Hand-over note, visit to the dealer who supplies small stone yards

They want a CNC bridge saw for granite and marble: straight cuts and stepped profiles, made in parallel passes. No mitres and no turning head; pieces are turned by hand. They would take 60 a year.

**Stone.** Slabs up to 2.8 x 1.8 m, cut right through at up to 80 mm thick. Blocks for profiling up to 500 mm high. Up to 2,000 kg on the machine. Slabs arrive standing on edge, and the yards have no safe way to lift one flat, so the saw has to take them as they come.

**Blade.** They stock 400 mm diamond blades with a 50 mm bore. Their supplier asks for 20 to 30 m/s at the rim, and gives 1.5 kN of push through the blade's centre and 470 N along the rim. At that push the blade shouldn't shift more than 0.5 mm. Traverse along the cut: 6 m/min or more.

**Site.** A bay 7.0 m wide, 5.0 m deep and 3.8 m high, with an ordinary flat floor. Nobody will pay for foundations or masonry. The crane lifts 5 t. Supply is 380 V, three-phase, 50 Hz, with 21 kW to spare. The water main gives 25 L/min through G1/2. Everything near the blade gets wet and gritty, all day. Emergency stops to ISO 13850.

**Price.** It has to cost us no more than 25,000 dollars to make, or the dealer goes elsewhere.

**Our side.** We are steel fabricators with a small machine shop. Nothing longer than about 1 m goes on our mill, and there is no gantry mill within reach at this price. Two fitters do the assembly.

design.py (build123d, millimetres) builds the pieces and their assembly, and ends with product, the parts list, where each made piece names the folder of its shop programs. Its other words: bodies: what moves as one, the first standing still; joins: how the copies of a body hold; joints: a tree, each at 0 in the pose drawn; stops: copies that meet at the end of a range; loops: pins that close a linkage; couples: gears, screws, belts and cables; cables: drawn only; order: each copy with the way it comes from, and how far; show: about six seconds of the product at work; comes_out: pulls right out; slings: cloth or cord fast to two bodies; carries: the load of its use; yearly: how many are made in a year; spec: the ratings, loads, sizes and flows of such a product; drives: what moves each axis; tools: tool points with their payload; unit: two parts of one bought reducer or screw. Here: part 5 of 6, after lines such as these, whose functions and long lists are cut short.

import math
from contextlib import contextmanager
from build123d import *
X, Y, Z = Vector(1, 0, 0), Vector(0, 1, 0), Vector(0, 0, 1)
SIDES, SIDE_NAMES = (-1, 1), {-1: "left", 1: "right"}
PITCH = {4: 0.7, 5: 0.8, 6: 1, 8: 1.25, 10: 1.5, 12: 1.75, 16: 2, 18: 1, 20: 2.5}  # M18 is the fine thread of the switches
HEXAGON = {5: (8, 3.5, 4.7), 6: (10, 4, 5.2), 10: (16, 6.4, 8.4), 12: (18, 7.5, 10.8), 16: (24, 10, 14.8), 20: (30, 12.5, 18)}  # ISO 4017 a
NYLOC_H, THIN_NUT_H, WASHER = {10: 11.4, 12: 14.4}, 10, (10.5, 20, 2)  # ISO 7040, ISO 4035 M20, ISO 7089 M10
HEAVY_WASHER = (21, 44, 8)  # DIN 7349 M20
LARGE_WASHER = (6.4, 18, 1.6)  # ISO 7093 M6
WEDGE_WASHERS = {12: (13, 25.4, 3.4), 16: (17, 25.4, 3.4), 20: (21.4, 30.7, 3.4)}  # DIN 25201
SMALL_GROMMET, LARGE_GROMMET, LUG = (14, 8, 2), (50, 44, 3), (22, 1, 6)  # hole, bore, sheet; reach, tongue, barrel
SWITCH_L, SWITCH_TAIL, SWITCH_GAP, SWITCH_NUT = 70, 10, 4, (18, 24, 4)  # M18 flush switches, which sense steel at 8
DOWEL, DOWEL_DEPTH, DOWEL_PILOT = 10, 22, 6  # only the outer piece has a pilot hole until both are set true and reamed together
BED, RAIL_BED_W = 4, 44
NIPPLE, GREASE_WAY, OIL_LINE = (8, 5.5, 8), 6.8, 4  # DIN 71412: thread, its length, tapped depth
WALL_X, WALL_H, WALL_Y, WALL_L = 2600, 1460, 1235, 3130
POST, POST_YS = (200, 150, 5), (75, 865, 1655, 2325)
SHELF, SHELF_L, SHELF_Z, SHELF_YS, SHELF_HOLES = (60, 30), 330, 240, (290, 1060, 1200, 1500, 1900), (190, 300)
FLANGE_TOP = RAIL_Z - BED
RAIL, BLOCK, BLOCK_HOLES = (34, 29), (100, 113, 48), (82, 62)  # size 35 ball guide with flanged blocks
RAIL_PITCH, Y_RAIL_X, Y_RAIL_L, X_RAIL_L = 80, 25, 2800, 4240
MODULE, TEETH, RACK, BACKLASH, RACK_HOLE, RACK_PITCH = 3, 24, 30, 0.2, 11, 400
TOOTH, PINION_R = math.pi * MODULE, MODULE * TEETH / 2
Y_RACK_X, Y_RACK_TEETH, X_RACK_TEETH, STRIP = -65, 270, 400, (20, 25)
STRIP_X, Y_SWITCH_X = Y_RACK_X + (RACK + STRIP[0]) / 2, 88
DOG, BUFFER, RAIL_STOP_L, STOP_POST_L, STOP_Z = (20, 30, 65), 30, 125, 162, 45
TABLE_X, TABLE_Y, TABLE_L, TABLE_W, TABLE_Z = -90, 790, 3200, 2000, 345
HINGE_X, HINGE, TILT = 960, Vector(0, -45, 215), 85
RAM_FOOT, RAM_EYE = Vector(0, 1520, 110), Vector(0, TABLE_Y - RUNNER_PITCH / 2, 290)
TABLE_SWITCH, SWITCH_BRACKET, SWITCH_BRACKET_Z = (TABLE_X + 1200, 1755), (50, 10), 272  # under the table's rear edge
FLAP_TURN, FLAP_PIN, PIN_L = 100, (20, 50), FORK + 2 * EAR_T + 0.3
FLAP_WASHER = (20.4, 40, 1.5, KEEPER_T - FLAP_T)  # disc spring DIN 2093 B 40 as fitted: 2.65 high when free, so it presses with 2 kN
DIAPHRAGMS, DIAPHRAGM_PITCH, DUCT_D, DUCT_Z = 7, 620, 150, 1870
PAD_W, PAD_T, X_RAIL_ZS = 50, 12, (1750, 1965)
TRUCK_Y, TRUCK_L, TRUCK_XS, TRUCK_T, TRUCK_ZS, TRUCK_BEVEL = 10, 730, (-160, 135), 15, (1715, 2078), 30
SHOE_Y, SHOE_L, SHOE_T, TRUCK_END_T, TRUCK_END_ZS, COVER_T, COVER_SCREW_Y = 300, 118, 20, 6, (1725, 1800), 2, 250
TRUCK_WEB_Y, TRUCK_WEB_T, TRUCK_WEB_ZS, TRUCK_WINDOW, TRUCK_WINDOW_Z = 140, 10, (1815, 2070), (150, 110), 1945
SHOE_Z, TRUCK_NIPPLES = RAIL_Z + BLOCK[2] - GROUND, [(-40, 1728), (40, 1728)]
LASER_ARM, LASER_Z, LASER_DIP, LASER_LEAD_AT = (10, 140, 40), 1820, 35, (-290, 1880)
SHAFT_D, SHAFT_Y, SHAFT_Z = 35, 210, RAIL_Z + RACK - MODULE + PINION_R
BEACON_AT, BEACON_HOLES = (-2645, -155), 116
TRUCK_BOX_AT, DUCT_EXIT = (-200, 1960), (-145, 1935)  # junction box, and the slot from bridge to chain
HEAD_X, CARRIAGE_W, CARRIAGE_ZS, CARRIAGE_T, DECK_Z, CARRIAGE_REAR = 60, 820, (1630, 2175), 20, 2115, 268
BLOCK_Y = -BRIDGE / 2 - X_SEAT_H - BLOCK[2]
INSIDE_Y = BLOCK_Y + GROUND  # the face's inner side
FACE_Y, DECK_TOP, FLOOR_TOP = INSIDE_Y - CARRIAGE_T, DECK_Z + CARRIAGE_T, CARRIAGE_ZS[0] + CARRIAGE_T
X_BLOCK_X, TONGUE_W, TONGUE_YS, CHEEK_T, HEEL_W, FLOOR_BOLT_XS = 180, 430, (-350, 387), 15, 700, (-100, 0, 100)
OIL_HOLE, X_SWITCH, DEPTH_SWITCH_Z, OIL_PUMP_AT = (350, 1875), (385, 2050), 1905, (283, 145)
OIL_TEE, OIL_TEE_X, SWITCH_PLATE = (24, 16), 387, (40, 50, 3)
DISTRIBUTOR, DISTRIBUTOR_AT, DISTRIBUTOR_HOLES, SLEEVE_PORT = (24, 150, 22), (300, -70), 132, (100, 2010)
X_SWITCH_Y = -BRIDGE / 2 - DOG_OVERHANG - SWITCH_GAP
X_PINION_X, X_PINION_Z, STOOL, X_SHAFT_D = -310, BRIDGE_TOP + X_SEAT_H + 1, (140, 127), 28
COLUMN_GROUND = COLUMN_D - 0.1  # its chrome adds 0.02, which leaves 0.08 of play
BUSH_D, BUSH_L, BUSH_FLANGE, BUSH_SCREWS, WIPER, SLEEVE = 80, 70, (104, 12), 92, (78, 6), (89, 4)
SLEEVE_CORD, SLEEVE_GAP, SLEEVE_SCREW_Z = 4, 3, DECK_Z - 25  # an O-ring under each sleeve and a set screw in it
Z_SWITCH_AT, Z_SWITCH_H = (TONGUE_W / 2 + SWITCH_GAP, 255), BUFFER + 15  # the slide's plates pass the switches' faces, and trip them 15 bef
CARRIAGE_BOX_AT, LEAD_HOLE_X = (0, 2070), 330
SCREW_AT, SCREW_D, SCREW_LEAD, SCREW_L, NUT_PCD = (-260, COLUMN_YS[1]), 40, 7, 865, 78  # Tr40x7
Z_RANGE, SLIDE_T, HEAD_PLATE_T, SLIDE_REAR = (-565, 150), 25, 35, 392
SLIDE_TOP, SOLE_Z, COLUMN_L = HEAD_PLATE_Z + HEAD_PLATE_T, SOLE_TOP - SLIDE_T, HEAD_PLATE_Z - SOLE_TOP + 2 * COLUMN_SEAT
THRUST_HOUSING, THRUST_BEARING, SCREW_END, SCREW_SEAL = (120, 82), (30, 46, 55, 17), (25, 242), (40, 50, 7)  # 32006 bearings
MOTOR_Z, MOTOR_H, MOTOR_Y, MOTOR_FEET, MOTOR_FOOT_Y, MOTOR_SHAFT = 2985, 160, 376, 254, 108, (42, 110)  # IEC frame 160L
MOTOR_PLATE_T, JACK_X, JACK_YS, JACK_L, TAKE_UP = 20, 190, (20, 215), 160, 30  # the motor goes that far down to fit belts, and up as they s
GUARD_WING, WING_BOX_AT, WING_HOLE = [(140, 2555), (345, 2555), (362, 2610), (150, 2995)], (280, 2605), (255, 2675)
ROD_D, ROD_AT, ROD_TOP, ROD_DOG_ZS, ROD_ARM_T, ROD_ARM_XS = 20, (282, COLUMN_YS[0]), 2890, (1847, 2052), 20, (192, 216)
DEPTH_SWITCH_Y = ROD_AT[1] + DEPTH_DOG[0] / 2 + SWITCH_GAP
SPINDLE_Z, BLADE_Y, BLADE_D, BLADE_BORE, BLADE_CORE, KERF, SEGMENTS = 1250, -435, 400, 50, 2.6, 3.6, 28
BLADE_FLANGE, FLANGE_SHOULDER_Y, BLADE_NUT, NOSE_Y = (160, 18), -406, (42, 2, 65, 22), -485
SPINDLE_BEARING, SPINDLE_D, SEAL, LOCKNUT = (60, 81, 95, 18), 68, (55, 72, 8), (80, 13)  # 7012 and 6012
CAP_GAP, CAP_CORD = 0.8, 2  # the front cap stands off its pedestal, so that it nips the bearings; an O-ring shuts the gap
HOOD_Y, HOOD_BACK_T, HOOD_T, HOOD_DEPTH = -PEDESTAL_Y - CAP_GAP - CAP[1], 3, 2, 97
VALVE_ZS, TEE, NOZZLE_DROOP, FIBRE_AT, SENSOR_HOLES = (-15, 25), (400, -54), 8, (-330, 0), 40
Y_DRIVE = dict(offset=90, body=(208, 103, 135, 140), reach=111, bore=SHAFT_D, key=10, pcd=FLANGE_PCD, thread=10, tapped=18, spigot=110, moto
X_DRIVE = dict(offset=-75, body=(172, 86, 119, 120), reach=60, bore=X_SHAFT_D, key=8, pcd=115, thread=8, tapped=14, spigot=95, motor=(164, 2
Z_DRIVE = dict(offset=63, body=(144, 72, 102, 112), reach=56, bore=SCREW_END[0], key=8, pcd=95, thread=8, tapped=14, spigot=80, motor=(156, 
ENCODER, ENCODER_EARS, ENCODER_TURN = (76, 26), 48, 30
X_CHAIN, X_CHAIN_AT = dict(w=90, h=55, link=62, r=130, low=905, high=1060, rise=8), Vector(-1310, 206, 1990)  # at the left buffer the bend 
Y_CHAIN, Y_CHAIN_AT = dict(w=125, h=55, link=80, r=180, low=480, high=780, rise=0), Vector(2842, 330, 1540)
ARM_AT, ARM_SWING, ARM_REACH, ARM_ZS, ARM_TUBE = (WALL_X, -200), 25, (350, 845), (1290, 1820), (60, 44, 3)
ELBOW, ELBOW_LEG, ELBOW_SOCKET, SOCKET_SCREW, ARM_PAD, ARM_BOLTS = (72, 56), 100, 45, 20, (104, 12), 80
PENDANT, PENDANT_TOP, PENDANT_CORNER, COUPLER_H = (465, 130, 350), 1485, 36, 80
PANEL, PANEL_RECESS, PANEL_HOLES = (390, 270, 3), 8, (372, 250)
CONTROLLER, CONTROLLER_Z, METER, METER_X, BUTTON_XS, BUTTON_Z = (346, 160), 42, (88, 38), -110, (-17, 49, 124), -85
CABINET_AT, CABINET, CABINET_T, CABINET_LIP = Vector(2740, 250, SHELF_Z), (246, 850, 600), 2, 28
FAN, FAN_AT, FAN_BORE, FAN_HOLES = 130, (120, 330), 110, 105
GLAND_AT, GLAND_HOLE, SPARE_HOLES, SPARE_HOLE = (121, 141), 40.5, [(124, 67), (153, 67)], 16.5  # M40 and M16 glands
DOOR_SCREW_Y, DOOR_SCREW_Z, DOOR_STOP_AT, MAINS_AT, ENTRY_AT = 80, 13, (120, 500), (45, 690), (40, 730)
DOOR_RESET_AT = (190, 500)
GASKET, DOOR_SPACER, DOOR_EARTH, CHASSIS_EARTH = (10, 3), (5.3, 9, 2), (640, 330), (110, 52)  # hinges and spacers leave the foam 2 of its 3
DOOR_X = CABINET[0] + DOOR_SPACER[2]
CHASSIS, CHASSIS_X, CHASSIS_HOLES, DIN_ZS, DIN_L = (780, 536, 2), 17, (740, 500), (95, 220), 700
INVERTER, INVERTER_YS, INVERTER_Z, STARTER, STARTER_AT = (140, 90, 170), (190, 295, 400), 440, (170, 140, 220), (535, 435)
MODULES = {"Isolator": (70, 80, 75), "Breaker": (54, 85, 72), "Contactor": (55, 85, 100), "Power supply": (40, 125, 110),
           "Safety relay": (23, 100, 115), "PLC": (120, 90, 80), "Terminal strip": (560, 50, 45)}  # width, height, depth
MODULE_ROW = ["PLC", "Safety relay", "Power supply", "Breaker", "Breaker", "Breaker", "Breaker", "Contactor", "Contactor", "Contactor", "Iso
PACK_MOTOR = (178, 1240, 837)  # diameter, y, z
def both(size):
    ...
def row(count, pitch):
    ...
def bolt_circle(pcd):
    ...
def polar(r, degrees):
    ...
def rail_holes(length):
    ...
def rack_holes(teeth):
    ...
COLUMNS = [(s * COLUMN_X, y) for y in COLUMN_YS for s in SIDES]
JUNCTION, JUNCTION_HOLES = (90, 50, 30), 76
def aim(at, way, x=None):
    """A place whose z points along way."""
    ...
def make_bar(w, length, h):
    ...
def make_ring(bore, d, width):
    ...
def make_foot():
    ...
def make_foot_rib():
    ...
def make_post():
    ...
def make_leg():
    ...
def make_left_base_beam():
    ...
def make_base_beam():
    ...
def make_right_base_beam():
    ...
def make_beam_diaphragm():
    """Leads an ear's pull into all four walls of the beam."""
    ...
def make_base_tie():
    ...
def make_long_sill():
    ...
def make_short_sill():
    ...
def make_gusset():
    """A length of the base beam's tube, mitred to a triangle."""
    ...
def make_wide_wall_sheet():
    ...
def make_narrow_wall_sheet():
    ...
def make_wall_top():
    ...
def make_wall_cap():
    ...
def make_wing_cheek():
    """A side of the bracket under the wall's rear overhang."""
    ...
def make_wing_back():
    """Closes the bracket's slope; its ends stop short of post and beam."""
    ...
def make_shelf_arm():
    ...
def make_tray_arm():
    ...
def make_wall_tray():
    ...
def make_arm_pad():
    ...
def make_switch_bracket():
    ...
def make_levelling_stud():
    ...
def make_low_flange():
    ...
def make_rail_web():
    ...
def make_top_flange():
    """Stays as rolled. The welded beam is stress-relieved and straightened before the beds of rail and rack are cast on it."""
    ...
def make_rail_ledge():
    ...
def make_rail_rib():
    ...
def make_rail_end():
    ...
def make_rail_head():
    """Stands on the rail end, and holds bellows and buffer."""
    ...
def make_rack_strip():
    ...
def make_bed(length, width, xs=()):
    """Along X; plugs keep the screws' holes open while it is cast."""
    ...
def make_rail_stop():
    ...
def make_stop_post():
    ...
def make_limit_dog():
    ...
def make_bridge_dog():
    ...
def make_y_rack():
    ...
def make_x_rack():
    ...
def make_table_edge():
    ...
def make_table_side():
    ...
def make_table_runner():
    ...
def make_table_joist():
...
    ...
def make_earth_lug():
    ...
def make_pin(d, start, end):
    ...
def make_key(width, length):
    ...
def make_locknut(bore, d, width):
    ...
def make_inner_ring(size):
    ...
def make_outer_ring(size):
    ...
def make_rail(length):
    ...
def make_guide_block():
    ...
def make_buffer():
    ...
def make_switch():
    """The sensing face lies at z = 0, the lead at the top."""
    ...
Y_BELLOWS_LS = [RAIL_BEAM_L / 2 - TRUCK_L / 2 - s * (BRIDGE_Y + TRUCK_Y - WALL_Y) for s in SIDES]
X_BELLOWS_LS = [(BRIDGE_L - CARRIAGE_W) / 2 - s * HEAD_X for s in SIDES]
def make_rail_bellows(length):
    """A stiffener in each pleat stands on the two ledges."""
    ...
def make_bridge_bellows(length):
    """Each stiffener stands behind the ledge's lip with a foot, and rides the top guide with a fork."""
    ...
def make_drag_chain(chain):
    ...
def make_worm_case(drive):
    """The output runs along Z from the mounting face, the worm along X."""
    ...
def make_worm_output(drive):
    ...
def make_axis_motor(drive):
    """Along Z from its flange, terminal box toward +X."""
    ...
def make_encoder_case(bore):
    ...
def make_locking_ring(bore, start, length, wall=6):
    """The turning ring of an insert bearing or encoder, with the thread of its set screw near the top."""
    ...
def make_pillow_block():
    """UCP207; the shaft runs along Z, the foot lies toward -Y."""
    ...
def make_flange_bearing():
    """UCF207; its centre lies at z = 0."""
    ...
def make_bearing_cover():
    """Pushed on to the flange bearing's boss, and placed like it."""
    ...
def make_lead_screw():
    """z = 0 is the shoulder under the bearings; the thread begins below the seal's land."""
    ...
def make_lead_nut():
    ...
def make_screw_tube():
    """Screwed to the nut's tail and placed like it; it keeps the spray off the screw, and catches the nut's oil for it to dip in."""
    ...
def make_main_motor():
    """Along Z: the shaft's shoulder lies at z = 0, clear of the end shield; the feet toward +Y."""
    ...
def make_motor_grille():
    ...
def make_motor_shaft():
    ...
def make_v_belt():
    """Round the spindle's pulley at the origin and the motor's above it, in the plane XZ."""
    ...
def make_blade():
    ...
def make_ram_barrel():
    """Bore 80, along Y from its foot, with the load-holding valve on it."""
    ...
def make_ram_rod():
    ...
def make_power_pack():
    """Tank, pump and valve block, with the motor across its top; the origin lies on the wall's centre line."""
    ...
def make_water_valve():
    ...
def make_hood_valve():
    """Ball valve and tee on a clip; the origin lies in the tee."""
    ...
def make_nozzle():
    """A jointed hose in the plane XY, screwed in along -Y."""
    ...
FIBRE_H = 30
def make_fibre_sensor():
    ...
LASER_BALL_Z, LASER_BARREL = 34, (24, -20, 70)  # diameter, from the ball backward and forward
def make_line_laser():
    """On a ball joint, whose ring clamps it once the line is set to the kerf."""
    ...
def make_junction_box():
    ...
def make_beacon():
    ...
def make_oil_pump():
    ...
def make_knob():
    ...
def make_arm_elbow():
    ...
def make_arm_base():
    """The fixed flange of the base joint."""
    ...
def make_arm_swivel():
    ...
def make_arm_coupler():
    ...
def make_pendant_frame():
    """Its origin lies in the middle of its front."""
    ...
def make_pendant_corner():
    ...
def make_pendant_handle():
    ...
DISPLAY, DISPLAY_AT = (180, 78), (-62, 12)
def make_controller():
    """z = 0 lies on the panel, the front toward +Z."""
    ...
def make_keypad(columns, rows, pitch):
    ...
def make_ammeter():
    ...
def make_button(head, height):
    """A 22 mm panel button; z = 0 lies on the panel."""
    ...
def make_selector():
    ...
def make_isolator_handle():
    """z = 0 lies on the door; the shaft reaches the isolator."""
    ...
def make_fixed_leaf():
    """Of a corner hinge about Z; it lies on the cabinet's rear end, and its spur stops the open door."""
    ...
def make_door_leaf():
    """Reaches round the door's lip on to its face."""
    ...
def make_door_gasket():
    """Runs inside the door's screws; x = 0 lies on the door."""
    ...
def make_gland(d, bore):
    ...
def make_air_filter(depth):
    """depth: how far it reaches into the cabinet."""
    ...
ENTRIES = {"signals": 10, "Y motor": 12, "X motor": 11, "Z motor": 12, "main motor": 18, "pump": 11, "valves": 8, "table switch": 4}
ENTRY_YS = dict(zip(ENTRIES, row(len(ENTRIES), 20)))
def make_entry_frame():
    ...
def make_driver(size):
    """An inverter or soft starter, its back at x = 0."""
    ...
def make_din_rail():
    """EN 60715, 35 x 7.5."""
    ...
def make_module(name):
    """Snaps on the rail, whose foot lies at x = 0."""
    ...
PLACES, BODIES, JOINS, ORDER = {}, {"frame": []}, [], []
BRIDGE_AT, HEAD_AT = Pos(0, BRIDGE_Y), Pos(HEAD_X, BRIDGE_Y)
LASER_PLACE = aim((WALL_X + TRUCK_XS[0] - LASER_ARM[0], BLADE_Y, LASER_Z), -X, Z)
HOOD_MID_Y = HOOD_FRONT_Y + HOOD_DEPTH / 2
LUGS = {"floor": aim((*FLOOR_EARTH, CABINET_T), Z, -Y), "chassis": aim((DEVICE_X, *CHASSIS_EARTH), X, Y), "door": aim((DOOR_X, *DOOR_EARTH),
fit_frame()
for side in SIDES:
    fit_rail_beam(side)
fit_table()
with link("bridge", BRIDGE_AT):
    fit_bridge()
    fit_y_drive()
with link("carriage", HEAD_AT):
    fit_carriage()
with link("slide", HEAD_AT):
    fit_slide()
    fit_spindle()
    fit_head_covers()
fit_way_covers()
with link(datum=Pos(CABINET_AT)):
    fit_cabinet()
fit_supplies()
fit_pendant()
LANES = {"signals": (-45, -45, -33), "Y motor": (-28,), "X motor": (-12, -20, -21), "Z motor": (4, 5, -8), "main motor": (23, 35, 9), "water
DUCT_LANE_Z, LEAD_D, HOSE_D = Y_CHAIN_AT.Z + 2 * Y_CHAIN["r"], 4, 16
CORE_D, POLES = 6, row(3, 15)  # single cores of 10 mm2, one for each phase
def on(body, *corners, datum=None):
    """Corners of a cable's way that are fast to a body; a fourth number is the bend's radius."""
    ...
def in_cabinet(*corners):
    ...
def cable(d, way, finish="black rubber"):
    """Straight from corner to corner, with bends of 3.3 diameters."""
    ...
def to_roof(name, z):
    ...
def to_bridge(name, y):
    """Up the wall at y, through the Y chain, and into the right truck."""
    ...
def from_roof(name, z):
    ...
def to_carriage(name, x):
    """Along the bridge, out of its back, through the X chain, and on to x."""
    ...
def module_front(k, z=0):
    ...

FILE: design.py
def wire_cabinet():
    plc, relay, supply, supply_breaker, axis_breaker, main_breaker, pump_breaker, pump_contactor, second, first, isolator = range(len(MODULE_ROW))
    (x, y), row_z = MAINS_AT, DIN_ZS[1]
    cable(22, in_cabinet((x, y, -SHELF_Z), (x, y, DIN_ZS[0] - MODULES["Terminal strip"][1] / 2)))
    cable(14, in_cabinet((x, y + 8, DIN_ZS[0] + MODULES["Terminal strip"][1] / 2), (x, MODULE_YS[isolator] - 20, row_z - MODULES["Isolator"][1] / 2)))
    past_hinge = on("door", (240, 810, DOOR_EARTH[1])) + in_cabinet((130, 790, 170), (205, 830, 40), (150, 610, 40))
    for name, terminal, between in (("floor", 650, in_cabinet((105, 650, 40))), ("chassis", 215, []), ("door", 610, past_hinge)):
        lug = on("door" if name == "door" else "frame", *[(LUG[0] + reach, 0, LUG[2] / 2 + 0.2) for reach in (0, 35)], datum=Pos(CABINET_AT) * LUGS[name])
        cable(5, lug + between + in_cabinet((x, terminal, 40), (x, terminal, DIN_ZS[0] - MODULES["Terminal strip"][1] / 2)), "#b9c421 plastic")

    def jumper(d, a, b, lane, side, pole=0):
        """From module to module, over the row or under it."""
        ends = [(DEVICE_X + 13 + 8 * lane, MODULE_YS[k] + pole, row_z + side * MODULES[MODULE_ROW[k]][1] / 2) for k in (a, b)]
        cable(d, in_cabinet(ends[0], *[(*end[:2], row_z + side * (70 if lane < 3 else 90)) for end in ends], ends[1]))
    for lane, pole in enumerate(POLES):
        for a, b, side in ((isolator, first, 1), (first, second, -1), (second, pump_breaker, 1), (pump_breaker, main_breaker, 1), (main_breaker, axis_breaker, 1)):
            jumper(CORE_D, a, b, lane, side, pole)
        x, y, z = module_front(main_breaker, 15)
        inlet = (150 + 9 * lane, STARTER_AT[0] + pole, STARTER_AT[1] - STARTER[2] / 2)
        cable(CORE_D, in_cabinet((x, y + pole, z), (inlet[0], y + pole, z), (*inlet[:2], inlet[2] - 30), inlet))
    for a, b, lane, side in ((pump_breaker, pump_contactor, 1, -1), (isolator, supply_breaker, 4, 1), (supply_breaker, supply, 3, 1)):
        jumper(7, a, b, lane, side)
    coils, mirror_contacts, stop_signal = [(relay, first), (relay, second)], [(first, relay), (second, relay)], (relay, plc)
    for lane, (a, b) in enumerate(((supply, relay), (supply, plc), *coils, (plc, pump_contactor), *mirror_contacts, stop_signal)):
        ends = [module_front(k, 5 * lane - 20) for k in (a, b)]
        cable(LEAD_D, in_cabinet(ends[0], *[(155, *end[1:]) for end in ends], ends[1]), "blue plastic")
    drivers = [(y, INVERTER_Z - INVERTER[2] / 2) for y in INVERTER_YS] + [(STARTER_AT[0], STARTER_AT[1] - STARTER[2] / 2)]
    for lane, (y, z) in enumerate(drivers[:-1]):
        x, start, low = module_front(axis_breaker, 15)
        cable(7, in_cabinet((x, start + 9 * lane - 14, low), (122 + 9 * lane, start + 9 * lane - 14, low), (122 + 9 * lane, y, z - 25), (122 + 9 * lane, y, z)))
    for lane, (y, z) in enumerate(drivers):
        x, start, low = module_front(plc, 20)
        cable(LEAD_D, in_cabinet((x, start + 8 * lane, low), (112, start + 8 * lane, low), (112, start + 8 * lane, 292 + 6 * lane), (112, y + 30, 292 + 6 * lane), (112, y + 30, z)), "grey rubber")
    for (button_y, button_z), lane, finish in ((DOOR_STOP_AT, 0, "yellow plastic"), (DOOR_RESET_AT, 5, "blue plastic")):
        (x, y, z), run = module_front(relay, 20 + lane), 460 + lane
        cable(LEAD_D, in_cabinet((x, y, z), (228, y, z), (228, 700, 170 + lane), (205, 830, 170 + lane), (130 - lane, 800, 330))
              + on("door", (240, 810, run), (240, button_y + 80, run), (185, button_y, run), (185, button_y, button_z), (DOOR_X + CABINET_T - 45, button_y, button_z)), finish)
    x, y, z = module_front(supply, 25)
    cable(LEAD_D, in_cabinet((x, y, z), (168, y, z), (168, 70, z), (FAN_AT[0], 70, FAN_AT[1]), (FAN_AT[0], 38, FAN_AT[1])), "blue plastic")


def wire_motors():
    starts = {}
    for name, y, z in zip(("Y motor", "X motor", "Z motor"), INVERTER_YS, row(3, 20)):
        z += INVERTER_Z - 45
        starts[name] = in_cabinet((DEVICE_X + INVERTER[0], y, z), (215, y, z), (215, ENTRY_AT[1] + ENTRY_YS[name], z)) + from_roof(name, z)
    box_x, box_y = -WALL_X - TRUCK_XS[1] - Y_DRIVE["reach"] - 105, SHAFT_Y + Y_DRIVE["offset"] - 47.5
    cable(ENTRIES["Y motor"], starts["Y motor"] + on("bridge", (box_x, LANES["Y motor"][0], DUCT_LANE_Z), (box_x, box_y - 80, 1983), (box_x, box_y, 1983)))
    cable(ENTRIES["X motor"], starts["X motor"] + to_carriage("X motor", -270)
          + on("carriage", (-270, 185, 2215), (-270, 110, 2215), (-340, 110, 2215), (-520, -25, 2215), (-520, -25, DECK_TOP + STOOL[1] + X_DRIVE["reach"] - 47.5)))
    top = SLIDE_TOP + THRUST_HOUSING[1] + Z_DRIVE["reach"] + 100
    cable(ENTRIES["Z motor"], starts["Z motor"] + to_carriage("Z motor", -290)
          + on("carriage", (-290, 198, 2480, 45), (-480, 530, 2540, 100)) + on("slide", (-480, 530, top, 90), (SCREW_AT[0] - Z_DRIVE["offset"] - 47.5, 530, top)))
    z = STARTER_AT[1] + 30
    cable(ENTRIES["main motor"], in_cabinet((170, STARTER_AT[0] + STARTER[1] / 2, z), (170, ENTRY_AT[1] + ENTRY_YS["main motor"], z)) + from_roof("main motor", z)
          + to_carriage("main motor", -255) + on("carriage", (-255, 215, 2550), (-520, 400, 2620, 80), (-520, 400, 2790, 80))
          + on("slide", (-300, 165, 2850), (-300, 165, MOTOR_Z + 145), (-170, 165, MOTOR_Z + 145), (-170, 165, MOTOR_Z + 75)))
    pack_x, pack_y, pack_top = CABINET_AT.X + ENTRY_AT[0], PACK_MOTOR[1], PACK_MOTOR[2] + 60
    x, y, z = module_front(MODULE_ROW.index("Contactor"), 18)
    cable(ENTRIES["pump"], in_cabinet((x, y, z), (200, y, z), (200, ENTRY_AT[1] + ENTRY_YS["pump"], z + 70)) + to_roof("pump", z + 70) + to_roof("pump", 710)
          + on("frame", (pack_x, pack_y, SHELF_Z + 710), (pack_x, pack_y, pack_top)))
    x, y, z = module_front(0, -15)
    cable(ENTRIES["valves"], in_cabinet((x, y - 20, z), (190, y - 20, z), (190, ENTRY_AT[1] + ENTRY_YS["valves"], z)) + to_roof("valves", z) + to_roof("valves", 645)
          + on("frame", (pack_x, pack_y - 70, SHELF_Z + 645)), "grey rubber")
    x, y, z = module_front(0, -5)
    past_posts, behind_hoses = WALL_X + POST[0] / 2 + 12, 1858
    cable(LEAD_D, in_cabinet((x, y + 10, z), (160, y + 10, z), (160, ENTRY_AT[1] + ENTRY_YS["table switch"], z + 45)) + to_roof("table switch", z + 45) + to_roof("table switch", 630)
          + on("frame", (past_posts, 1100, SHELF_Z + 630), (past_posts, behind_hoses, SHELF_Z + 630), (past_posts, behind_hoses, 70), (TABLE_SWITCH[0], behind_hoses, 70),
               (*TABLE_SWITCH, 150), (*TABLE_SWITCH, TABLE_Z - SWITCH_GAP - SWITCH_L - SWITCH_TAIL)), "grey rubber")
    cable(6, on("frame", (2835, pack_y + 70, 740), (2845, SHELF_YS[4], 740), (2845, SHELF_YS[4], SHELF_Z + 101)), "grey rubber")

def wire_sensors():
    def lead(way):
        cable(LEAD_D, way, "grey rubber")

    def truck_box(y, z=0):
        face = WALL_X + TRUCK_INSIDE[1] - JUNCTION[2]
        return on("bridge", (face - 60, TRUCK_BOX_AT[0] + y, TRUCK_BOX_AT[1] + z), (face, TRUCK_BOX_AT[0] + y, TRUCK_BOX_AT[1] + z))

    def carriage_box(x, z=20):
        face = CARRIAGE_REAR - JUNCTION[2]
        return on("carriage", (x, face - 60, CARRIAGE_BOX_AT[1] + z), (x, face, CARRIAGE_BOX_AT[1] + z))

    def wing_box(x, z):
        face = SLIDE_REAR - JUNCTION[2]
        return on("slide", (WING_BOX_AT[0] + x, face - 50, WING_BOX_AT[1] + z), (WING_BOX_AT[0] + x, face, WING_BOX_AT[1] + z))
    d, lane, (x, y, z), body = ENTRIES["signals"], LANES["signals"][0], module_front(0, 8), SWITCH_L + SWITCH_TAIL
    cable(d, in_cabinet((x, y - 40, z), (175, y - 40, z), (175, ENTRY_AT[1] + ENTRY_YS["signals"], z), (175, ENTRY_AT[1] + ENTRY_YS["signals"], 330)) + from_roof("signals", 330)
          + on("bridge", (WALL_X + 30, lane, DUCT_LANE_Z)) + truck_box(20, -15), "grey rubber")
    cable(d, truck_box(20, 10)[::-1] + on("bridge", (WALL_X - 20, lane, DUCT_LANE_Z)) + to_carriage("signals", -255)
          + on("carriage", (-255, 173, DECK_TOP + 15), (-110, 150, DECK_TOP + 15), (-110, 150, 2060)) + carriage_box(-20, -10), "grey rubber")
    for y, port in zip(both(2 * SHOE_Y), (-20, -10)):
        x, top = WALL_X + Y_SWITCH_X, FLANGE_TOP + DOG[1] + SWITCH_GAP + body
        windows = [(WALL_X + 25, TRUCK_WEB_Y + 40, TRUCK_BOX_AT[1] + 18)] * (y > 0)
        lead(on("bridge", (x, TRUCK_Y + y, top), (x, TRUCK_Y + y, TRUCK_BOX_AT[1] + 18), *windows) + truck_box(port, 18))
    x = WALL_X + TRUCK_INSIDE[0] + ENCODER[1] / 2
    lead(on("bridge", (x, SHAFT_Y, SHAFT_Z + ENCODER[0] / 2), (x, SHAFT_Y, TRUCK_BOX_AT[1] + 10), (WALL_X - 30, TRUCK_WEB_Y + 40, TRUCK_BOX_AT[1] + 10)) + truck_box(0, 18))
    way = Z.rotate(Axis.Y, -LASER_DIP)
    lead(on("bridge", *[Z * LASER_BALL_Z + way * (LASER_BARREL[1] - out) for out in (0, 10)], datum=BRIDGE_AT * LASER_PLACE)
         + on("bridge", (WALL_X + TRUCK_XS[0] - 25, BLADE_Y + 20, LASER_LEAD_AT[1]), (WALL_X + TRUCK_XS[0] - 25, *LASER_LEAD_AT), (WALL_X - 100, *LASER_LEAD_AT)) + truck_box(-20, -15))
    lead(on("bridge", (*BEACON_AT, TRUCK_ZS[1] + COVER_T), (*BEACON_AT, TRUCK_WINDOW_Z), (-WALL_X, -100, TRUCK_WINDOW_Z), (-WALL_X + 100, -55, DUCT_Z), (WALL_X - 100, -55, DUCT_Z)) + truck_box(0, -15))

    behind, under = INSIDE_Y + 8, CARRIAGE_BOX_AT[1] + 20
    for s in SIDES:
        (x, z), (hole_x, hole_z) = X_SWITCH, OIL_HOLE
        lead(on("carriage", (s * x, X_SWITCH_Y - body, z), (s * x, X_SWITCH_Y - body - 16, z), (s * hole_x, FACE_Y - 20, hole_z), (s * hole_x, behind, hole_z), (s * hole_x, behind, under), (s * 60, 0, under))
             + carriage_box(s * 20))
        (face, y), level = Z_SWITCH_AT, (DECK_TOP if s > 0 else CARRIAGE_ZS[0]) + s * Z_SWITCH_H
        x, z, rear = LEAD_HOLE_X, CARRIAGE_BOX_AT[1] + 4 * s, CARRIAGE_REAR + CARRIAGE_T + 14
        lead(on("carriage", (face + body, y, level), (x, y, level), (x, rear, level), (x, rear, z), (x, CARRIAGE_REAR - 20, z), (JUNCTION[0] / 2 - 14, CARRIAGE_REAR - 20, z)))
    x, z = ROD_AT[0], DEPTH_SWITCH_Z
    lead(on("carriage", (x, DEPTH_SWITCH_Y + body, z), (x, BLOCK_Y + 38, z), (x + 40, BLOCK_Y + 38, z), (x + 40, behind, z + 20), (x + 40, behind, under), (45, 0, under)) + carriage_box(10))
    x, y = OIL_PUMP_AT
    lead(on("carriage", (x - 65, y, DECK_TOP + 15), (130, y, DECK_TOP + 15), (130, y, under - 12)) + carriage_box(20, 8))
    x, z = X_PINION_X, DECK_TOP + STOOL[1] + X_DRIVE["body"][3] + ENCODER[1] / 2
    lead(on("carriage", (x, -ENCODER[0] / 2, z), (x, -105, z), (x, -105, DECK_TOP + 24), (-130, -105, DECK_TOP + 24), (-130, -105, under), (-45, 0, under)) + carriage_box(-10))

    cable(8, carriage_box(0, -10)[::-1] + on("carriage", (100, 60, 2060), (100, 60, DECK_TOP + 12), (240, 60, DECK_TOP + 12), (240, -170, 2480, 90)) + wing_box(-15, -12))
    x, y, z = *SCREW_AT, SLIDE_TOP + THRUST_HOUSING[1] + Z_DRIVE["body"][3] + ENCODER[1] / 2
    lead(on("slide", (x + ENCODER[0] / 2, y, z), (-180, y, z), (-180, y, SLIDE_TOP + 30), (SCREW_AT[0] + 500, y, SLIDE_TOP + 30), (WING_BOX_AT[0] + 15, 300, SLIDE_TOP - 50)) + wing_box(15, 15))
    (x, z), (hole_x, hole_z) = FIBRE_AT, WING_HOLE
    lead(wing_box(0, -12)[::-1] + on("slide", (hole_x - 12, 330, hole_z), (hole_x - 12, 440, hole_z), (125, 430, 2580), (125, 430, 1400), (146, 430, 1335), (146, -250, 1335),
                                     (x, -250, SPINDLE_Z + z + 110), (x, -280, SPINDLE_Z + z), (x, HOOD_Y + FIBRE_H, SPINDLE_Z + z)))


def wire_pendant():
    gland, inlet = CABINET_AT + Vector(GLAND_AT[0], -28, GLAND_AT[1]), Vector(*ARM_AT, ARM_ZS[0] - ELBOW[0] / 2)
    loop = on("frame", (gland.X, 0, gland.Z, 140), (2590, -60, gland.Z + 20, 140), (2505, -60, 700, 500), (2530, -90, 1010, 400), (*ARM_AT, 1180, 140))
    cable(42, on("frame", gland) + loop + on("frame", inlet))
    (near, far), (low, high), (x, y, z) = ARM_REACH, ARM_ZS, module_front(0, -15)
    back = PANEL_RECESS - PANEL[2] + 55

    def to_pendant(lane):
        return (in_cabinet((GLAND_AT[0] + lane, 70, GLAND_AT[1] + 10), (GLAND_AT[0] + lane, 20, GLAND_AT[1])) + [(body, spot + X * lane, r) for body, spot, r in loop]
                + on("arm", (0, lane, low), (near, lane, low), (near, lane, high), (far, lane, high), (far, lane, PENDANT_TOP - 52)))
    cable(10, in_cabinet((x, y - 45, z), (150, y - 45, z)) + to_pendant(0) + on("pendant", (0, 105, 85), (0, 105, 10), (0, back, 10)), "grey rubber")
    (x, y, z), stop = module_front(MODULE_ROW.index("Safety relay"), -25), BUTTON_XS[-1]
    cable(5, in_cabinet((x, y, z), (168, y, z)) + to_pendant(8.5)
          + on("pendant", (stop, 90, 120), (stop, 90, BUTTON_Z), (stop, back - 10, BUTTON_Z)), "yellow plastic")
    for x in (METER_X, *BUTTON_XS[:-1]):
        cable(LEAD_D, on("pendant", (x, back - 10, BUTTON_Z), (x, 90, BUTTON_Z), (x, 90, 0), (x, back, 0)), "blue plastic")


def lay_hoses():
    x, y, z = WALL_X + 245, SHELF_YS[4], SHELF_Z + 26
    cable(HOSE_D, on("frame", (x, y + 33, z), (x, y + 150, z), (x, y + 150, 0)), "white plastic")
    deck, (hole_x, hole_z), valve = DECK_TOP + 12, WING_HOLE, (TEE[0], HOOD_MID_Y)
    cable(HOSE_D, on("frame", (x, y - 33, z), (x, 1600, z), (2780, 1600, 1080), (2780, 1100, 1080)) + to_bridge("water", 1100) + to_carriage("water", -235)
          + on("carriage", (-235, 234, deck), (-223, 100, deck), (-223, -165, deck), (250, -165, deck), (250, -165, 2520, 100))
          + on("slide", (hole_x + 50, 130, 2440, 130), (hole_x + 6, 290, hole_z), (hole_x + 6, 470, hole_z), (130, 410, 2620), (130, 410, 1520), (153, 410, 1440), (153, 410, 1360), (153, -150, 1360),
               (TEE[0], -340, 1395), (*valve, 1395), (*valve, SPINDLE_Z + TEE[1] + 135)), "white plastic")
    for k, (s, e) in enumerate((s, e) for s in SIDES[::-1] for e in SIDES[::-1]):
        at, y, z = aim(RAM_FOOT + X * (TABLE_X + s * HINGE_X), X.cross(RAM_EYE - RAM_FOOT), X), 1780 + 20 * k, 730 + 22 * k
        x = at.position.X + e * 100
        cable(HOSE_D, on("frame", (2745, PACK_MOTOR[1] + 70, z), (2745, y, z), (2745, y, 70), (x, y, 70), (x, 1380, 70))
              + on(f"{SIDE_NAMES[s]} barrel", (e * 100, 150, -66), (e * 25, 150, -66), datum=at))


def lay_oil_lines():
    """The pump feeds the X blocks over two tees, the lead nut and the four sleeves; two nipples on each truck feed its Y blocks."""
    def line(body, *corners):
        cable(OIL_LINE, on(body, *corners), "white plastic")
    (x, y), deck, over, under = DISTRIBUTOR_AT, DECK_TOP + DISTRIBUTOR[2] / 2, CARRIAGE_ZS[1] + 10, DECK_Z - 20
    (left, right), outlets = (x + u for u in both(DISTRIBUTOR[0])), [y + v for v in row(6, 16)]
    u, v = polar(65, -60)
    cable(6, on("carriage", (OIL_PUMP_AT[0] + u, OIL_PUMP_AT[1] + v, deck), (right + 35, OIL_PUMP_AT[1] - 110, deck), (right + 35, outlets[-1], deck), (right, outlets[-1], deck)), "white plastic")
    front, behind, (hole_x, z), tee = FACE_Y - OIL_TEE[1] / 2, INSIDE_Y + 9, OIL_HOLE, OIL_TEE[0] / 2
    line("carriage", (left, outlets[0], deck), (272, outlets[0], deck), (272, behind + 5, deck), (-hole_x, behind + 5, deck), (-hole_x, behind + 5, over), (-hole_x, front, over),
         (-hole_x, front, z + 75), (-OIL_TEE_X, front, z + 35), (-OIL_TEE_X, front, z + tee))
    line("carriage", (right, outlets[0], deck), (330, outlets[0], deck), (330, behind + 5, deck), (245, behind + 5, over), (245, front, over), (245, front, z + 130),
         (OIL_TEE_X, front, z + 35), (OIL_TEE_X, front, z + tee))
    for s in SIDES:
        for e, rail_z in zip(SIDES, X_RAIL_ZS):
            end = X_BLOCK_X + BLOCK[1] / 2
            line("carriage", (s * (OIL_TEE_X - tee), front, z + 6 * e), (s * (hole_x + 8), front, z + 6 * e), (s * (hole_x + 8), behind, z + 6 * e), (s * (end + 25), behind, z + 6 * e),
                 (s * (end + 25), behind, rail_z), (s * end, behind, rail_z))
    for k, (column_x, column_y) in enumerate(COLUMNS):
        port, (wall, side) = math.copysign(SLEEVE_PORT[0], column_x), (behind, 1) if column_y < 0 else (CARRIAGE_REAR - 8, -1)
        line("carriage", (left, outlets[k + 1], deck), (150, outlets[k + 1], deck), (150, outlets[k + 1], under), (port, wall + side * 40, under), (port, wall, under),
             (port, wall, SLEEVE_PORT[1]), (port, column_y + side * 5, SLEEVE_PORT[1]))
    u, v = polar(95 / 2, -45)
    line("carriage", (left, outlets[-1], deck), (-100, outlets[-1], deck), (-100, 175, deck), (SCREW_AT[0] + u, SCREW_AT[1] + v, deck))
    for s in SIDES:
        for e, (y, z) in zip(SIDES, TRUCK_NIPPLES):
            rail = s * (WALL_X + Y_RAIL_X)
            line("bridge", (s * (WALL_X + TRUCK_INSIDE[1]), y, z), (rail, y, z), (rail, TRUCK_Y + e * (SHOE_Y - BLOCK[1] / 2), z))


wire_cabinet()
wire_motors()
wire_sensors()
wire_pendant()
lay_hoses()
lay_oil_lines()


def placed(name, piece):
    return [place * piece for place in PLACES[name]]


if __name__ == "__main__":
    assembly = Compound(children=[
        *placed("Rail bellows front", make_rail_bellows(Y_BELLOWS_LS[0])),  # Rail bellows front
        *placed("Rail bellows rear", make_rail_bellows(Y_BELLOWS_LS[1])),  # Rail bellows rear
        *placed("Bridge bellows left", make_bridge_bellows(X_BELLOWS_LS[0])),  # Bridge bellows left
        *placed("Bridge bellows right", make_bridge_bellows(X_BELLOWS_LS[1])),  # Bridge bellows right
        *placed("Cable drag chain Y", make_drag_chain(Y_CHAIN)),  # Cable drag chain Y
        *placed("Cable drag chain X", make_drag_chain(X_CHAIN)),  # Cable drag chain X
        *placed("Foot", make_foot()),  # Foot
        *placed("Post", make_post()),  # Post
        *placed("Foot rib", make_foot_rib()),  # Foot rib
        *placed("Leg", make_leg()),  # Leg
        *placed("Left base beam", make_left_base_beam()),  # Left base beam
        *placed("Base beam", make_base_beam()),  # Base beam
        *placed("Right base beam", make_right_base_beam()),  # Right base beam
        *placed("Beam diaphragm", make_beam_diaphragm()),  # Beam diaphragm
        *placed("Base tie", make_base_tie()),  # Base tie
        *placed("Long sill", make_long_sill()),  # Long sill
        *placed("Wide wall sheet", make_wide_wall_sheet()),  # Wide wall sheet
        *placed("Short sill", make_short_sill()),  # Short sill
        *placed("Narrow wall sheet", make_narrow_wall_sheet()),  # Narrow wall sheet
        *placed("Gusset", make_gusset()),  # Gusset
        *placed("Wall top", make_wall_top()),  # Wall top
        *placed("Wall cap", make_wall_cap()),  # Wall cap
        *placed("Levelling stud", make_levelling_stud()),  # Levelling stud
        *placed("Wing cheek", make_wing_cheek()),  # Wing cheek
        *placed("Wing back", make_wing_back()),  # Wing back
        *placed("Shelf arm", make_shelf_arm()),  # Shelf arm
        *placed("Tray arm", make_tray_arm()),  # Tray arm
        *placed("Wall tray", make_wall_tray()),  # Wall tray
        *placed("Arm pad", make_arm_pad()),  # Arm pad
        *placed("Hinge ear", make_hinge_ear()),  # Hinge ear
        *placed("Ram ear", make_ram_ear()),  # Ram ear
        *placed("Table rest", make_table_rest()),  # Table rest
        *placed("Switch bracket", make_switch_bracket()),  # Switch bracket
        *placed("Low flange", make_low_flange()),  # Low flange
        *placed("Rail web", make_rail_web()),  # Rail web
        *placed("Top flange", make_top_flange()),  # Top flange
        *placed("Rail rib", make_rail_rib()),  # Rail rib
        *placed("Rail end", make_rail_end()),  # Rail end
        *placed("Rail head", make_rail_head()),  # Rail head
        *placed("Rail stop", make_rail_stop()),  # Rail stop
        *placed("Limit dog", make_limit_dog()),  # Limit dog
        *placed("Rack strip", make_rack_strip()),  # Rack strip
        *placed("Rail ledge", make_rail_ledge()),  # Rail ledge
        *placed("Y rail bed", make_bed(Y_RAIL_L, RAIL_BED_W, rail_holes(Y_RAIL_L))),  # Y rail bed
        *placed("Y rack bed", make_bed(round(Y_RACK_TEETH * TOOTH), RACK)),  # Y rack bed
        *placed("Y rail", make_rail(Y_RAIL_L)),  # Y rail
        *placed("Y block", make_guide_block()),  # Y block
        *placed("Y rack", make_y_rack()),  # Y rack
        *placed("Buffer", make_buffer()),  # Buffer
        *placed("Table edge", make_table_edge()),  # Table edge
        *placed("Table side", make_table_side()),  # Table side
        *placed("Table runner", make_table_runner()),  # Table runner
        *placed("Hinge joist", make_hinge_joist()),  # Hinge joist
        *placed("Table joist", make_table_joist()),  # Table joist
        *placed("Slat strip", make_slat_strip()),  # Slat strip
        *placed("Hinge arm", make_hinge_arm()),  # Hinge arm
        *placed("Lift lug", make_lift_lug()),  # Lift lug
        *placed("Stop keeper", make_stop_keeper()),  # Stop keeper
        *placed("Keeper cover", make_keeper_cover()),  # Keeper cover
        *placed("Hinge bush", make_hinge_bush()),  # Hinge bush
        *placed("Slab stop", make_slab_stop()),  # Slab stop
        *placed("Flap washer", make_disc_spring(*FLAP_WASHER)),  # Flap washer
        *placed("Grooved pin", make_pin(FLAP_PIN[0], 0, FLAP_PIN[1])),  # Grooved pin
        *placed("Pivot pin", make_pivot_pin()),  # Pivot pin
        *placed("Pin washer", make_pin_washer()),  # Pin washer
        *placed("Grease nipple", make_grease_nipple()),  # Grease nipple
        *placed("Ram barrel", make_ram_barrel()),  # Ram barrel
        *placed("Ram rod", make_ram_rod()),  # Ram rod
        *placed("Slat", make_slat()),  # Slat
        *placed("Inner truck plate", make_inner_truck_plate()),  # Inner truck plate
        *placed("Truck shoe", make_truck_shoe()),  # Truck shoe
        *placed("Truck web", make_truck_web()),  # Truck web
        *placed("Laser arm", make_laser_arm()),  # Laser arm
        *placed("Outer truck plate", make_outer_truck_plate()),  # Outer truck plate
        *placed("Truck end", make_truck_end()),  # Truck end
        *placed("Truck shelf", make_truck_shelf()),  # Truck shelf
        *placed("Junction box", make_junction_box()),  # Junction box
        *placed("Bridge floor", make_bridge_floor()),  # Bridge floor
        *placed("Bridge front", make_bridge_front()),  # Bridge front
        *placed("Diaphragm", make_diaphragm()),  # Diaphragm
        *placed("Bridge back", make_bridge_back()),  # Bridge back
        *placed("Bridge top", make_bridge_top()),  # Bridge top
        *placed("Bridge flange", make_bridge_flange()),  # Bridge flange
        *placed("Stop post", make_stop_post()),  # Stop post
        *placed("Bridge dog", make_bridge_dog()),  # Bridge dog
        *placed("Rail pad", make_rail_pad()),  # Rail pad
        *placed("Rack pad", make_rack_pad()),  # Rack pad
        *placed("Pillow pad", make_pillow_pad()),  # Pillow pad
        *placed("Pillow shim", make_pillow_shim()),  # Pillow shim
        *placed("Ledge pad", make_ledge_pad()),  # Ledge pad
        *placed("X rail bed", make_bed(X_RAIL_L, RAIL_BED_W, rail_holes(X_RAIL_L))),  # X rail bed
        *placed("X rack bed", make_bed(round(X_RACK_TEETH * TOOTH), RACK, rack_holes(X_RACK_TEETH))),  # X rack bed
        *placed("Flange bed", make_flange_bed()),  # Flange bed
        *placed("Bridge tray", make_bridge_tray()),  # Bridge tray
        *placed("Bellows ledge", make_bellows_ledge()),  # Bellows ledge
        *placed("Bellows guide", make_bellows_guide()),  # Bellows guide
        *placed("X rail", make_rail(X_RAIL_L)),  # X rail
        *placed("X block", make_guide_block()),  # X block
        *placed("X rack", make_x_rack()),  # X rack
        *placed("Cross shaft", make_cross_shaft()),  # Cross shaft
        *placed("Pillow block", make_pillow_block()),  # Pillow block
        *placed("Insert ring", make_locking_ring(SHAFT_D, -15, 43)),  # Insert ring
        *placed("Coupling", make_coupling()),  # Coupling
        *placed("Spring pin", make_spring_pin()),  # Spring pin
        *placed("Y encoder", make_encoder_case(SHAFT_D)),  # Y encoder
        *placed("Y encoder hub", make_locking_ring(SHAFT_D, 2, 38)),  # Y encoder hub
        *placed("Pinion", make_pinion()),  # Pinion
        *placed("Stub shaft", make_stub_shaft()),  # Stub shaft
        *placed("Short stub shaft", make_short_stub_shaft()),  # Short stub shaft
        *placed("Y motor", make_axis_motor(Y_DRIVE)),  # Y motor
        *placed("Y reducer", make_worm_case(Y_DRIVE)),  # Y reducer
        *placed("Y reducer output", make_worm_output(Y_DRIVE)),  # Y reducer output
        *placed("Flange bearing", make_flange_bearing()),  # Flange bearing
        *placed("Flange bearing ring", make_locking_ring(SHAFT_D, -15, 43)),  # Flange bearing ring
        *placed("Bearing cover", make_bearing_cover()),  # Bearing cover
        *placed("Limit switch", make_switch()),  # Limit switch
        *placed("Switch nut", make_hex_nut(*SWITCH_NUT)),  # Switch nut
        *placed("Switch plate", make_switch_plate()),  # Switch plate
        *placed("Switch angle", make_switch_angle()),  # Switch angle
        *placed("Carriage deck", make_carriage_deck()),  # Carriage deck
        *placed("Carriage face", make_carriage_face()),  # Carriage face
        *placed("Carriage back", make_carriage_back()),  # Carriage back
        *placed("Carriage cheek", make_carriage_cheek()),  # Carriage cheek
        *placed("Chain post", make_chain_post()),  # Chain post

        *placed("Carriage shelf", make_carriage_shelf()),  # Carriage shelf
        *placed("Column bush", make_column_bush()),  # Column bush
        *placed("Wiper", make_seal(COLUMN_GROUND, *WIPER)),  # Wiper
        *placed("Feed stool", make_feed_stool()),  # Feed stool
        *placed("Bearing 3207 inner", make_inner_ring(STOOL_BEARING)),  # Bearing 3207 inner
        *placed("Bearing 3207 outer", make_outer_ring(STOOL_BEARING)),  # Bearing 3207 outer
        *placed("X motor", make_axis_motor(X_DRIVE)),  # X motor
        *placed("X reducer", make_worm_case(X_DRIVE)),  # X reducer
        *placed("X reducer output", make_worm_output(X_DRIVE)),  # X reducer output
        *placed("Feed shaft", make_feed_shaft()),  # Feed shaft
        *placed("X encoder", make_encoder_case(X_SHAFT_D)),  # X encoder
        *placed("X encoder hub", make_locking_ring(X_SHAFT_D, 2, 38)),  # X encoder hub
        *placed("Pinion washer", make_pinion_washer()),  # Pinion washer
        *placed("Column sleeve", make_column_sleeve()),  # Column sleeve
        *placed("Carriage floor", make_carriage_floor()),  # Carriage floor
        *placed("Sleeve seal", make_o_ring(BUSH_D, SLEEVE_CORD)),  # Sleeve seal
        *placed("Lead nut", make_lead_nut()),  # Lead nut
        *placed("Screw tube", make_screw_tube()),  # Screw tube
        *placed("Oil pump", make_oil_pump()),  # Oil pump
        *placed("Oil distributor", make_oil_distributor()),  # Oil distributor
        *placed("Oil tee", make_oil_tee()),  # Oil tee
        *placed("Oil fitting", make_oil_fitting()),  # Oil fitting
        *placed("Column", make_column()),  # Column
        *placed("Sole plate", make_sole_plate()),  # Sole plate
        *placed("Head plate", make_head_plate()),  # Head plate
        *placed("Screw seal", make_seal(*SCREW_SEAL)),  # Screw seal
        *placed("Lead screw", make_lead_screw()),  # Lead screw
        *placed("Bearing 32006 inner", make_inner_ring(THRUST_BEARING)),  # Bearing 32006 inner
        *placed("Bearing 32006 outer", make_outer_ring(THRUST_BEARING)),  # Bearing 32006 outer
        *placed("Locknut KMK6", make_locknut(THRUST_BEARING[0], 45, 9)),  # Locknut KMK6
        *placed("Thrust housing", make_thrust_housing()),  # Thrust housing
        *placed("Z motor", make_axis_motor(Z_DRIVE)),  # Z motor
        *placed("Z reducer", make_worm_case(Z_DRIVE)),  # Z reducer
        *placed("Z reducer output", make_worm_output(Z_DRIVE)),  # Z reducer output
        *placed("Z encoder", make_encoder_case(SCREW_END[0])),  # Z encoder
        *placed("Z encoder hub", make_locking_ring(SCREW_END[0], 2, 38)),  # Z encoder hub
        *placed("Jack stud", make_pin(20, -JACK_L, 0)),  # Jack stud
        *placed("Main motor", make_main_motor()),  # Main motor
        *placed("Motor grille", make_motor_grille()),  # Motor grille
        *placed("Motor shaft", make_motor_shaft()),  # Motor shaft
        *placed("Motor plate", make_motor_plate()),  # Motor plate
        *placed("Spindle", make_spindle()),  # Spindle
        *placed("Bearing 7012 inner", make_inner_ring(SPINDLE_BEARING)),  # Bearing 7012 inner
        *placed("Bearing 7012 outer", make_outer_ring(SPINDLE_BEARING)),  # Bearing 7012 outer
        *placed("Locknut KMK12", make_locknut(SPINDLE_BEARING[0], *LOCKNUT)),  # Locknut KMK12
        *placed("Pedestal", make_pedestal()),  # Pedestal
        *placed("Spindle tube", make_spindle_tube()),  # Spindle tube
        *placed("Bearing 6012 inner", make_inner_ring(SPINDLE_BEARING)),  # Bearing 6012 inner
        *placed("Bearing 6012 outer", make_outer_ring(SPINDLE_BEARING)),  # Bearing 6012 outer
        *placed("Bearing cap", make_bearing_cap()),  # Bearing cap
        *placed("Shaft seal", make_seal(*SEAL)),  # Shaft seal
        *placed("Cap seal", make_o_ring(SPINDLE_BEARING[2], CAP_CORD)),  # Cap seal
        *placed("Hood back", make_hood_back()),  # Hood back
        *placed("Hood rim", make_hood_rim()),  # Hood rim
        *placed("Hood stud", make_hood_stud()),  # Hood stud
        *placed("Small grommet", make_grommet(*SMALL_GROMMET)),  # Small grommet
        *placed("Guard plate", make_guard_plate()),  # Guard plate
        *placed("Guard stud", make_guard_stud()),  # Guard stud
        *placed("Wing rim", make_wing_rim()),  # Wing rim
        *placed("Large grommet", make_grommet(*LARGE_GROMMET)),  # Large grommet
        *placed("Inner flange", make_inner_flange()),  # Inner flange
        *placed("Blade", make_blade()),  # Blade
        *placed("Outer flange", make_outer_flange()),  # Outer flange
        *placed("Blade nut", make_hex_nut(BLADE_NUT[0], *BLADE_NUT[2:])),  # Blade nut
        *placed("Spindle pulley", make_spindle_pulley()),  # Spindle pulley
        *placed("Pulley washer", make_pulley_washer()),  # Pulley washer
        *placed("Motor pulley", make_motor_pulley()),  # Motor pulley
        *placed("V-belt", make_v_belt()),  # V-belt
        *placed("Guard back", make_guard_back()),  # Guard back
        *placed("Guard band", make_guard_band()),  # Guard band
        *placed("Slide cover", make_slide_cover()),  # Slide cover
        *placed("Name plate", make_name_plate()),  # Name plate
        *placed("Rod arm", make_rod_arm()),  # Rod arm
        *placed("Depth dog", make_depth_dog()),  # Depth dog
        *placed("Depth rod", make_depth_rod()),  # Depth rod
        *placed("Knob", make_knob()),  # Knob
        *placed("Line laser", make_line_laser()),  # Line laser
        *placed("Fibre sensor", make_fibre_sensor()),  # Fibre sensor
        *placed("Hood front", make_hood_front()),  # Hood front
        *placed("Hood ring", make_hood_ring()),  # Hood ring
        *placed("Hood boss", make_hood_boss()),  # Hood boss
        *placed("Hood rib", make_hood_rib()),  # Hood rib
        *placed("Skirt", make_skirt()),  # Skirt
        *placed("Skirt strip", make_skirt_strip()),  # Skirt strip
        *placed("Hood valve", make_hood_valve()),  # Hood valve
        *placed("Nozzle", make_nozzle()),  # Nozzle
        *placed("Left cover", make_left_cover()),  # Left cover
        *placed("Right cover", make_right_cover()),  # Right cover
        *placed("Beacon", make_beacon()),  # Beacon
        *placed("Cabinet shell", make_cabinet_shell()),  # Cabinet shell
        *placed("Cabinet front", make_cabinet_front()),  # Cabinet front
        *placed("Cabinet rear", make_cabinet_rear()),  # Cabinet rear
        *placed("Chassis stud", make_chassis_stud()),  # Chassis stud
        *placed("Earth lug", make_earth_lug()),  # Earth lug
        *placed("Chassis plate", make_chassis_plate()),  # Chassis plate
        *placed("Inverter", make_driver(INVERTER)),  # Inverter
        *placed("Soft starter", make_driver(STARTER)),  # Soft starter
        *placed("DIN rail", make_din_rail()),  # DIN rail
        *placed("Terminal strip", make_module("Terminal strip")),  # Terminal strip
        *placed("PLC", make_module("PLC")),  # PLC
        *placed("Safety relay", make_module("Safety relay")),  # Safety relay
        *placed("Power supply", make_module("Power supply")),  # Power supply
        *placed("Breaker", make_module("Breaker")),  # Breaker
        *placed("Contactor", make_module("Contactor")),  # Contactor
        *placed("Isolator", make_module("Isolator")),  # Isolator
        *placed("Filter fan", make_air_filter(38)),  # Filter fan
        *placed("Outlet filter", make_air_filter(6)),  # Outlet filter
        *placed("Gland M40", make_gland(40, 28)),  # Gland M40
        *placed("Gland nut M40", make_hex_nut(40, 50, 6)),  # Gland nut M40
        *placed("Gland M32", make_gland(32, 24)),  # Gland M32
        *placed("Gland nut M32", make_hex_nut(32, 41, 6)),  # Gland nut M32
        *placed("Blanking plug", make_blanking_plug()),  # Blanking plug
        *placed("Entry frame", make_entry_frame()),  # Entry frame
        *placed("Door spacer", make_ring(*DOOR_SPACER)),  # Door spacer
        *placed("Cabinet door", make_cabinet_door()),  # Cabinet door
        *placed("Door gasket", make_door_gasket()),  # Door gasket
        *placed("Fixed leaf", make_fixed_leaf()),  # Fixed leaf
        *placed("Door leaf", make_door_leaf()),  # Door leaf
        *placed("Stop button", make_button(46, 24)),  # Stop button
        *placed("Reset button", make_button(28, 16)),  # Reset button
        *placed("Button nut", make_locknut(22, 30, 5)),  # Button nut
        *placed("Isolator handle", make_isolator_handle()),  # Isolator handle
        *placed("Power pack", make_power_pack()),  # Power pack
        *placed("Water valve", make_water_valve()),  # Water valve
        *placed("Arm base", make_arm_base()),  # Arm base
        *placed("Arm swivel", make_arm_swivel()),  # Arm swivel
        *placed("Short arm tube", make_short_arm_tube()),  # Short arm tube
        *placed("Arm elbow", make_arm_elbow()),  # Arm elbow
        *placed("Upright arm tube", make_upright_arm_tube()),  # Upright arm tube
        *placed("Long arm tube", make_long_arm_tube()),  # Long arm tube
        *placed("Drop arm tube", make_drop_arm_tube()),  # Drop arm tube
        *placed("Arm coupler", make_arm_coupler()),  # Arm coupler
        *placed("Pendant frame", make_pendant_frame()),  # Pendant frame
        *placed("Pendant handle", make_pendant_handle()),  # Pendant handle
        *placed("Pendant corner", make_pendant_corner()),  # Pendant corner
        *placed("Pendant panel", make_pendant_panel()),  # Pendant panel
        *placed("Controller", make_controller()),  # Controller
        *placed("Display", make_bar(*DISPLAY, 1)),  # Display
        *placed("Keypad", make_keypad(6, 5, 20)),  # Keypad
        *placed("Function keys", make_keypad(8, 1, 23)),  # Function keys
        *placed("Run keys", make_keypad(4, 1, 30)),  # Run keys
        *placed("Ammeter", make_ammeter()),  # Ammeter
        *placed("Selector switch", make_selector()),  # Selector switch
        *placed("Start button", make_button(44, 20)),  # Start button
        *placed("Arm screw", make_arm_screw()),  # Arm screw
        *placed("Button screw M4x10", make_button_screw(4, 10)),  # Button screw M4x10
        *placed("Button screw M4x12", make_button_screw(4, 12)),  # Button screw M4x12
        *placed("Button screw M4x16", make_button_screw(4, 16)),  # Button screw M4x16
        *placed("Button screw M4x8", make_button_screw(4, 8)),  # Button screw M4x8
        *placed("Button screw M5x10", make_button_screw(5, 10)),  # Button screw M5x10
        *placed("Button screw M5x12", make_button_screw(5, 12)),  # Button screw M5x12
        *placed("Button screw M5x16", make_button_screw(5, 16)),  # Button screw M5x16
        *placed("Button screw M5x20", make_button_screw(5, 20)),  # Button screw M5x20
        *placed("Button screw M6x12", make_button_screw(6, 12)),  # Button screw M6x12
        *placed("Button screw M6x16", make_button_screw(6, 16)),  # Button screw M6x16
        *placed("Button screw M6x45", make_button_screw(6, 45)),  # Button screw M6x45
        *placed("Button screw M8x20", make_button_screw(8, 20)),  # Button screw M8x20
        *placed("Cap screw M10x30", make_cap_screw(10, 30)),  # Cap screw M10x30
        *placed("Cap screw M10x35", make_cap_screw(10, 35)),  # Cap screw M10x35
        *placed("Cap screw M10x40", make_cap_screw(10, 40)),  # Cap screw M10x40
        *placed("Cap screw M10x50", make_cap_screw(10, 50)),  # Cap screw M10x50
        *placed("Cap screw M12x35", make_cap_screw(12, 35)),  # Cap screw M12x35
        *placed("Cap screw M4x10", make_cap_screw(4, 10)),  # Cap screw M4x10
        *placed("Cap screw M5x12", make_cap_screw(5, 12)),  # Cap screw M5x12
        *placed("Cap screw M5x20", make_cap_screw(5, 20)),  # Cap screw M5x20
        *placed("Cap screw M6x16", make_cap_screw(6, 16)),  # Cap screw M6x16
        *placed("Cap screw M8x130", make_cap_screw(8, 130)),  # Cap screw M8x130
        *placed("Cap screw M8x16", make_cap_screw(8, 16)),  # Cap screw M8x16
        *placed("Cap screw M8x160", make_cap_screw(8, 160)),  # Cap screw M8x160
        *placed("Cap screw M8x20", make_cap_screw(8, 20)),  # Cap screw M8x20
        *placed("Cap screw M8x30", make_cap_screw(8, 30)),  # Cap screw M8x30
        *placed("Cap screw M8x35", make_cap_screw(8, 35)),  # Cap screw M8x35
        *placed("Cap screw M8x40", make_cap_screw(8, 40)),  # Cap screw M8x40
        *placed("Cap screw M8x45", make_cap_screw(8, 45)),  # Cap screw M8x45
        *placed("Cap screw M8x90", make_cap_screw(8, 90)),  # Cap screw M8x90
        *placed("Clinch nut M4", make_clinch_nut(4)),  # Clinch nut M4
        *placed("Clinch nut M5", make_clinch_nut(5)),  # Clinch nut M5
        *placed("Clinch stud M6x12", make_pin(6, 0, 12)),  # Clinch stud M6x12
        *placed("Dowel 10x35", make_pin(10, 0, 35)),  # Dowel 10x35
        *placed("Dowel 10x40", make_pin(DOWEL, 0, 40)),  # Dowel 10x40
        *placed("Heavy washer M20", make_ring(*HEAVY_WASHER)),  # Heavy washer M20
        *placed("Hex bolt M12x25", make_hex_bolt(12, 25)),  # Hex bolt M12x25
        *placed("Hex bolt M12x60", make_hex_bolt(12, 60)),  # Hex bolt M12x60
        *placed("Hex bolt M16x35", make_hex_bolt(16, 35)),  # Hex bolt M16x35
        *placed("Hex bolt M16x55", make_hex_bolt(16, 55)),  # Hex bolt M16x55
        *placed("Hex bolt M20x50", make_hex_bolt(20, 50)),  # Hex bolt M20x50
        *placed("Hex bolt M20x60", make_hex_bolt(20, 60)),  # Hex bolt M20x60
        *placed("Key 10x100", make_key(10, 100)),  # Key 10x100
        *placed("Key 10x22", make_key(10, 22)),  # Key 10x22
        *placed("Key 10x40", make_key(10, 40)),  # Key 10x40
        *placed("Key 14x63", make_key(14, 63)),  # Key 14x63
        *placed("Key 8x80", make_key(8, 80)),  # Key 8x80
        *placed("Large washer M6", make_ring(*LARGE_WASHER)),  # Large washer M6
        *placed("Nut M16", make_hex_nut(16, *HEXAGON[16][::2])),  # Nut M16
        *placed("Nut M20", make_hex_nut(20, *HEXAGON[20][::2])),  # Nut M20
        *placed("Nut M5", make_hex_nut(5, *HEXAGON[5][::2])),  # Nut M5
        *placed("Nut M6", make_hex_nut(6, *HEXAGON[6][::2])),  # Nut M6
        *placed("Nyloc nut M10", make_nyloc_nut(10)),  # Nyloc nut M10
        *placed("Nyloc nut M12", make_nyloc_nut(12)),  # Nyloc nut M12
        *placed("Set screw M6x8", make_set_screw(6, 8)),  # Set screw M6x8
        *placed("Set screw M8x10", make_set_screw(8, 10)),  # Set screw M8x10
        *placed("Thin nut M20", make_hex_nut(20, HEXAGON[20][0], THIN_NUT_H)),  # Thin nut M20
        *placed("Washer M10", make_ring(*WASHER)),  # Washer M10
        *placed("Wedge washer M12", make_ring(*WEDGE_WASHERS[12])),  # Wedge washer M12
        *placed("Wedge washer M16", make_ring(*WEDGE_WASHERS[16])),  # Wedge washer M16
        *placed("Wedge washer M20", make_ring(*WEDGE_WASHERS[20])),  # Wedge washer M20
    ])


def made(material, finish, *names):
    return {name: {"folder": name.lower().replace(" ", "_"), "material": material, "finish": finish} for name in names}


def bought(name, sold_as, material, finish, grams=None, threads=(), **more):
    return {name: {"bought": sold_as, "material": material, "finish": finish, **({"grams": grams} if grams else {}), **({"threads": list(threads)} if threads else {}), **more}}


def threads(d, spots, way, length, male=False, pitch=None):
    return [{"male": male, "d": d, "pitch": pitch or PITCH[d], "from": Vector(spot), "to": Vector(spot) + way * length} for spot in spots]


def standard_parts():
    kinds = {"Cap screw": "ISO4762", "Button screw": "ISO7380", "Hex bolt": "ISO4017", "Set screw": "ISO4026", "Nut": "ISO4032", "Dowel": "ISO2338",
             "Thin nut": "ISO4035", "Nyloc nut": "ISO7040", "Washer": "ISO7089", "Clinch nut": "CLINCH", "Clinch stud": "STUD"}
    return {name: {"bought": f"{kinds[kind]} {size}"} for name in PLACES for kind, _, size in [name.rpartition(" ")] if kind in kinds}


def worm_gear_motor(axis, drive, sold_as, finish, grams):
    tapped = threads(drive["thread"], bolt_circle(drive["pcd"]), Z, drive["tapped"]) + threads(4, [(s * ENCODER_EARS, 0, drive["reach"] + drive["body"][3] / 2) for s in SIDES], -Z, 10)
    return {**bought(f"{axis} reducer", sold_as, "aluminium", finish, grams[0], tapped), **bought(f"{axis} motor", sold_as, "cast iron", finish, grams[1]),
            **bought(f"{axis} reducer output", sold_as, "steel", "steel")}


def rolling_bearing(number, sold_as):
    return {**bought(f"Bearing {number} inner", sold_as, "bearing steel", "steel"), **bought(f"Bearing {number} outer", sold_as, "bearing steel", "steel")}
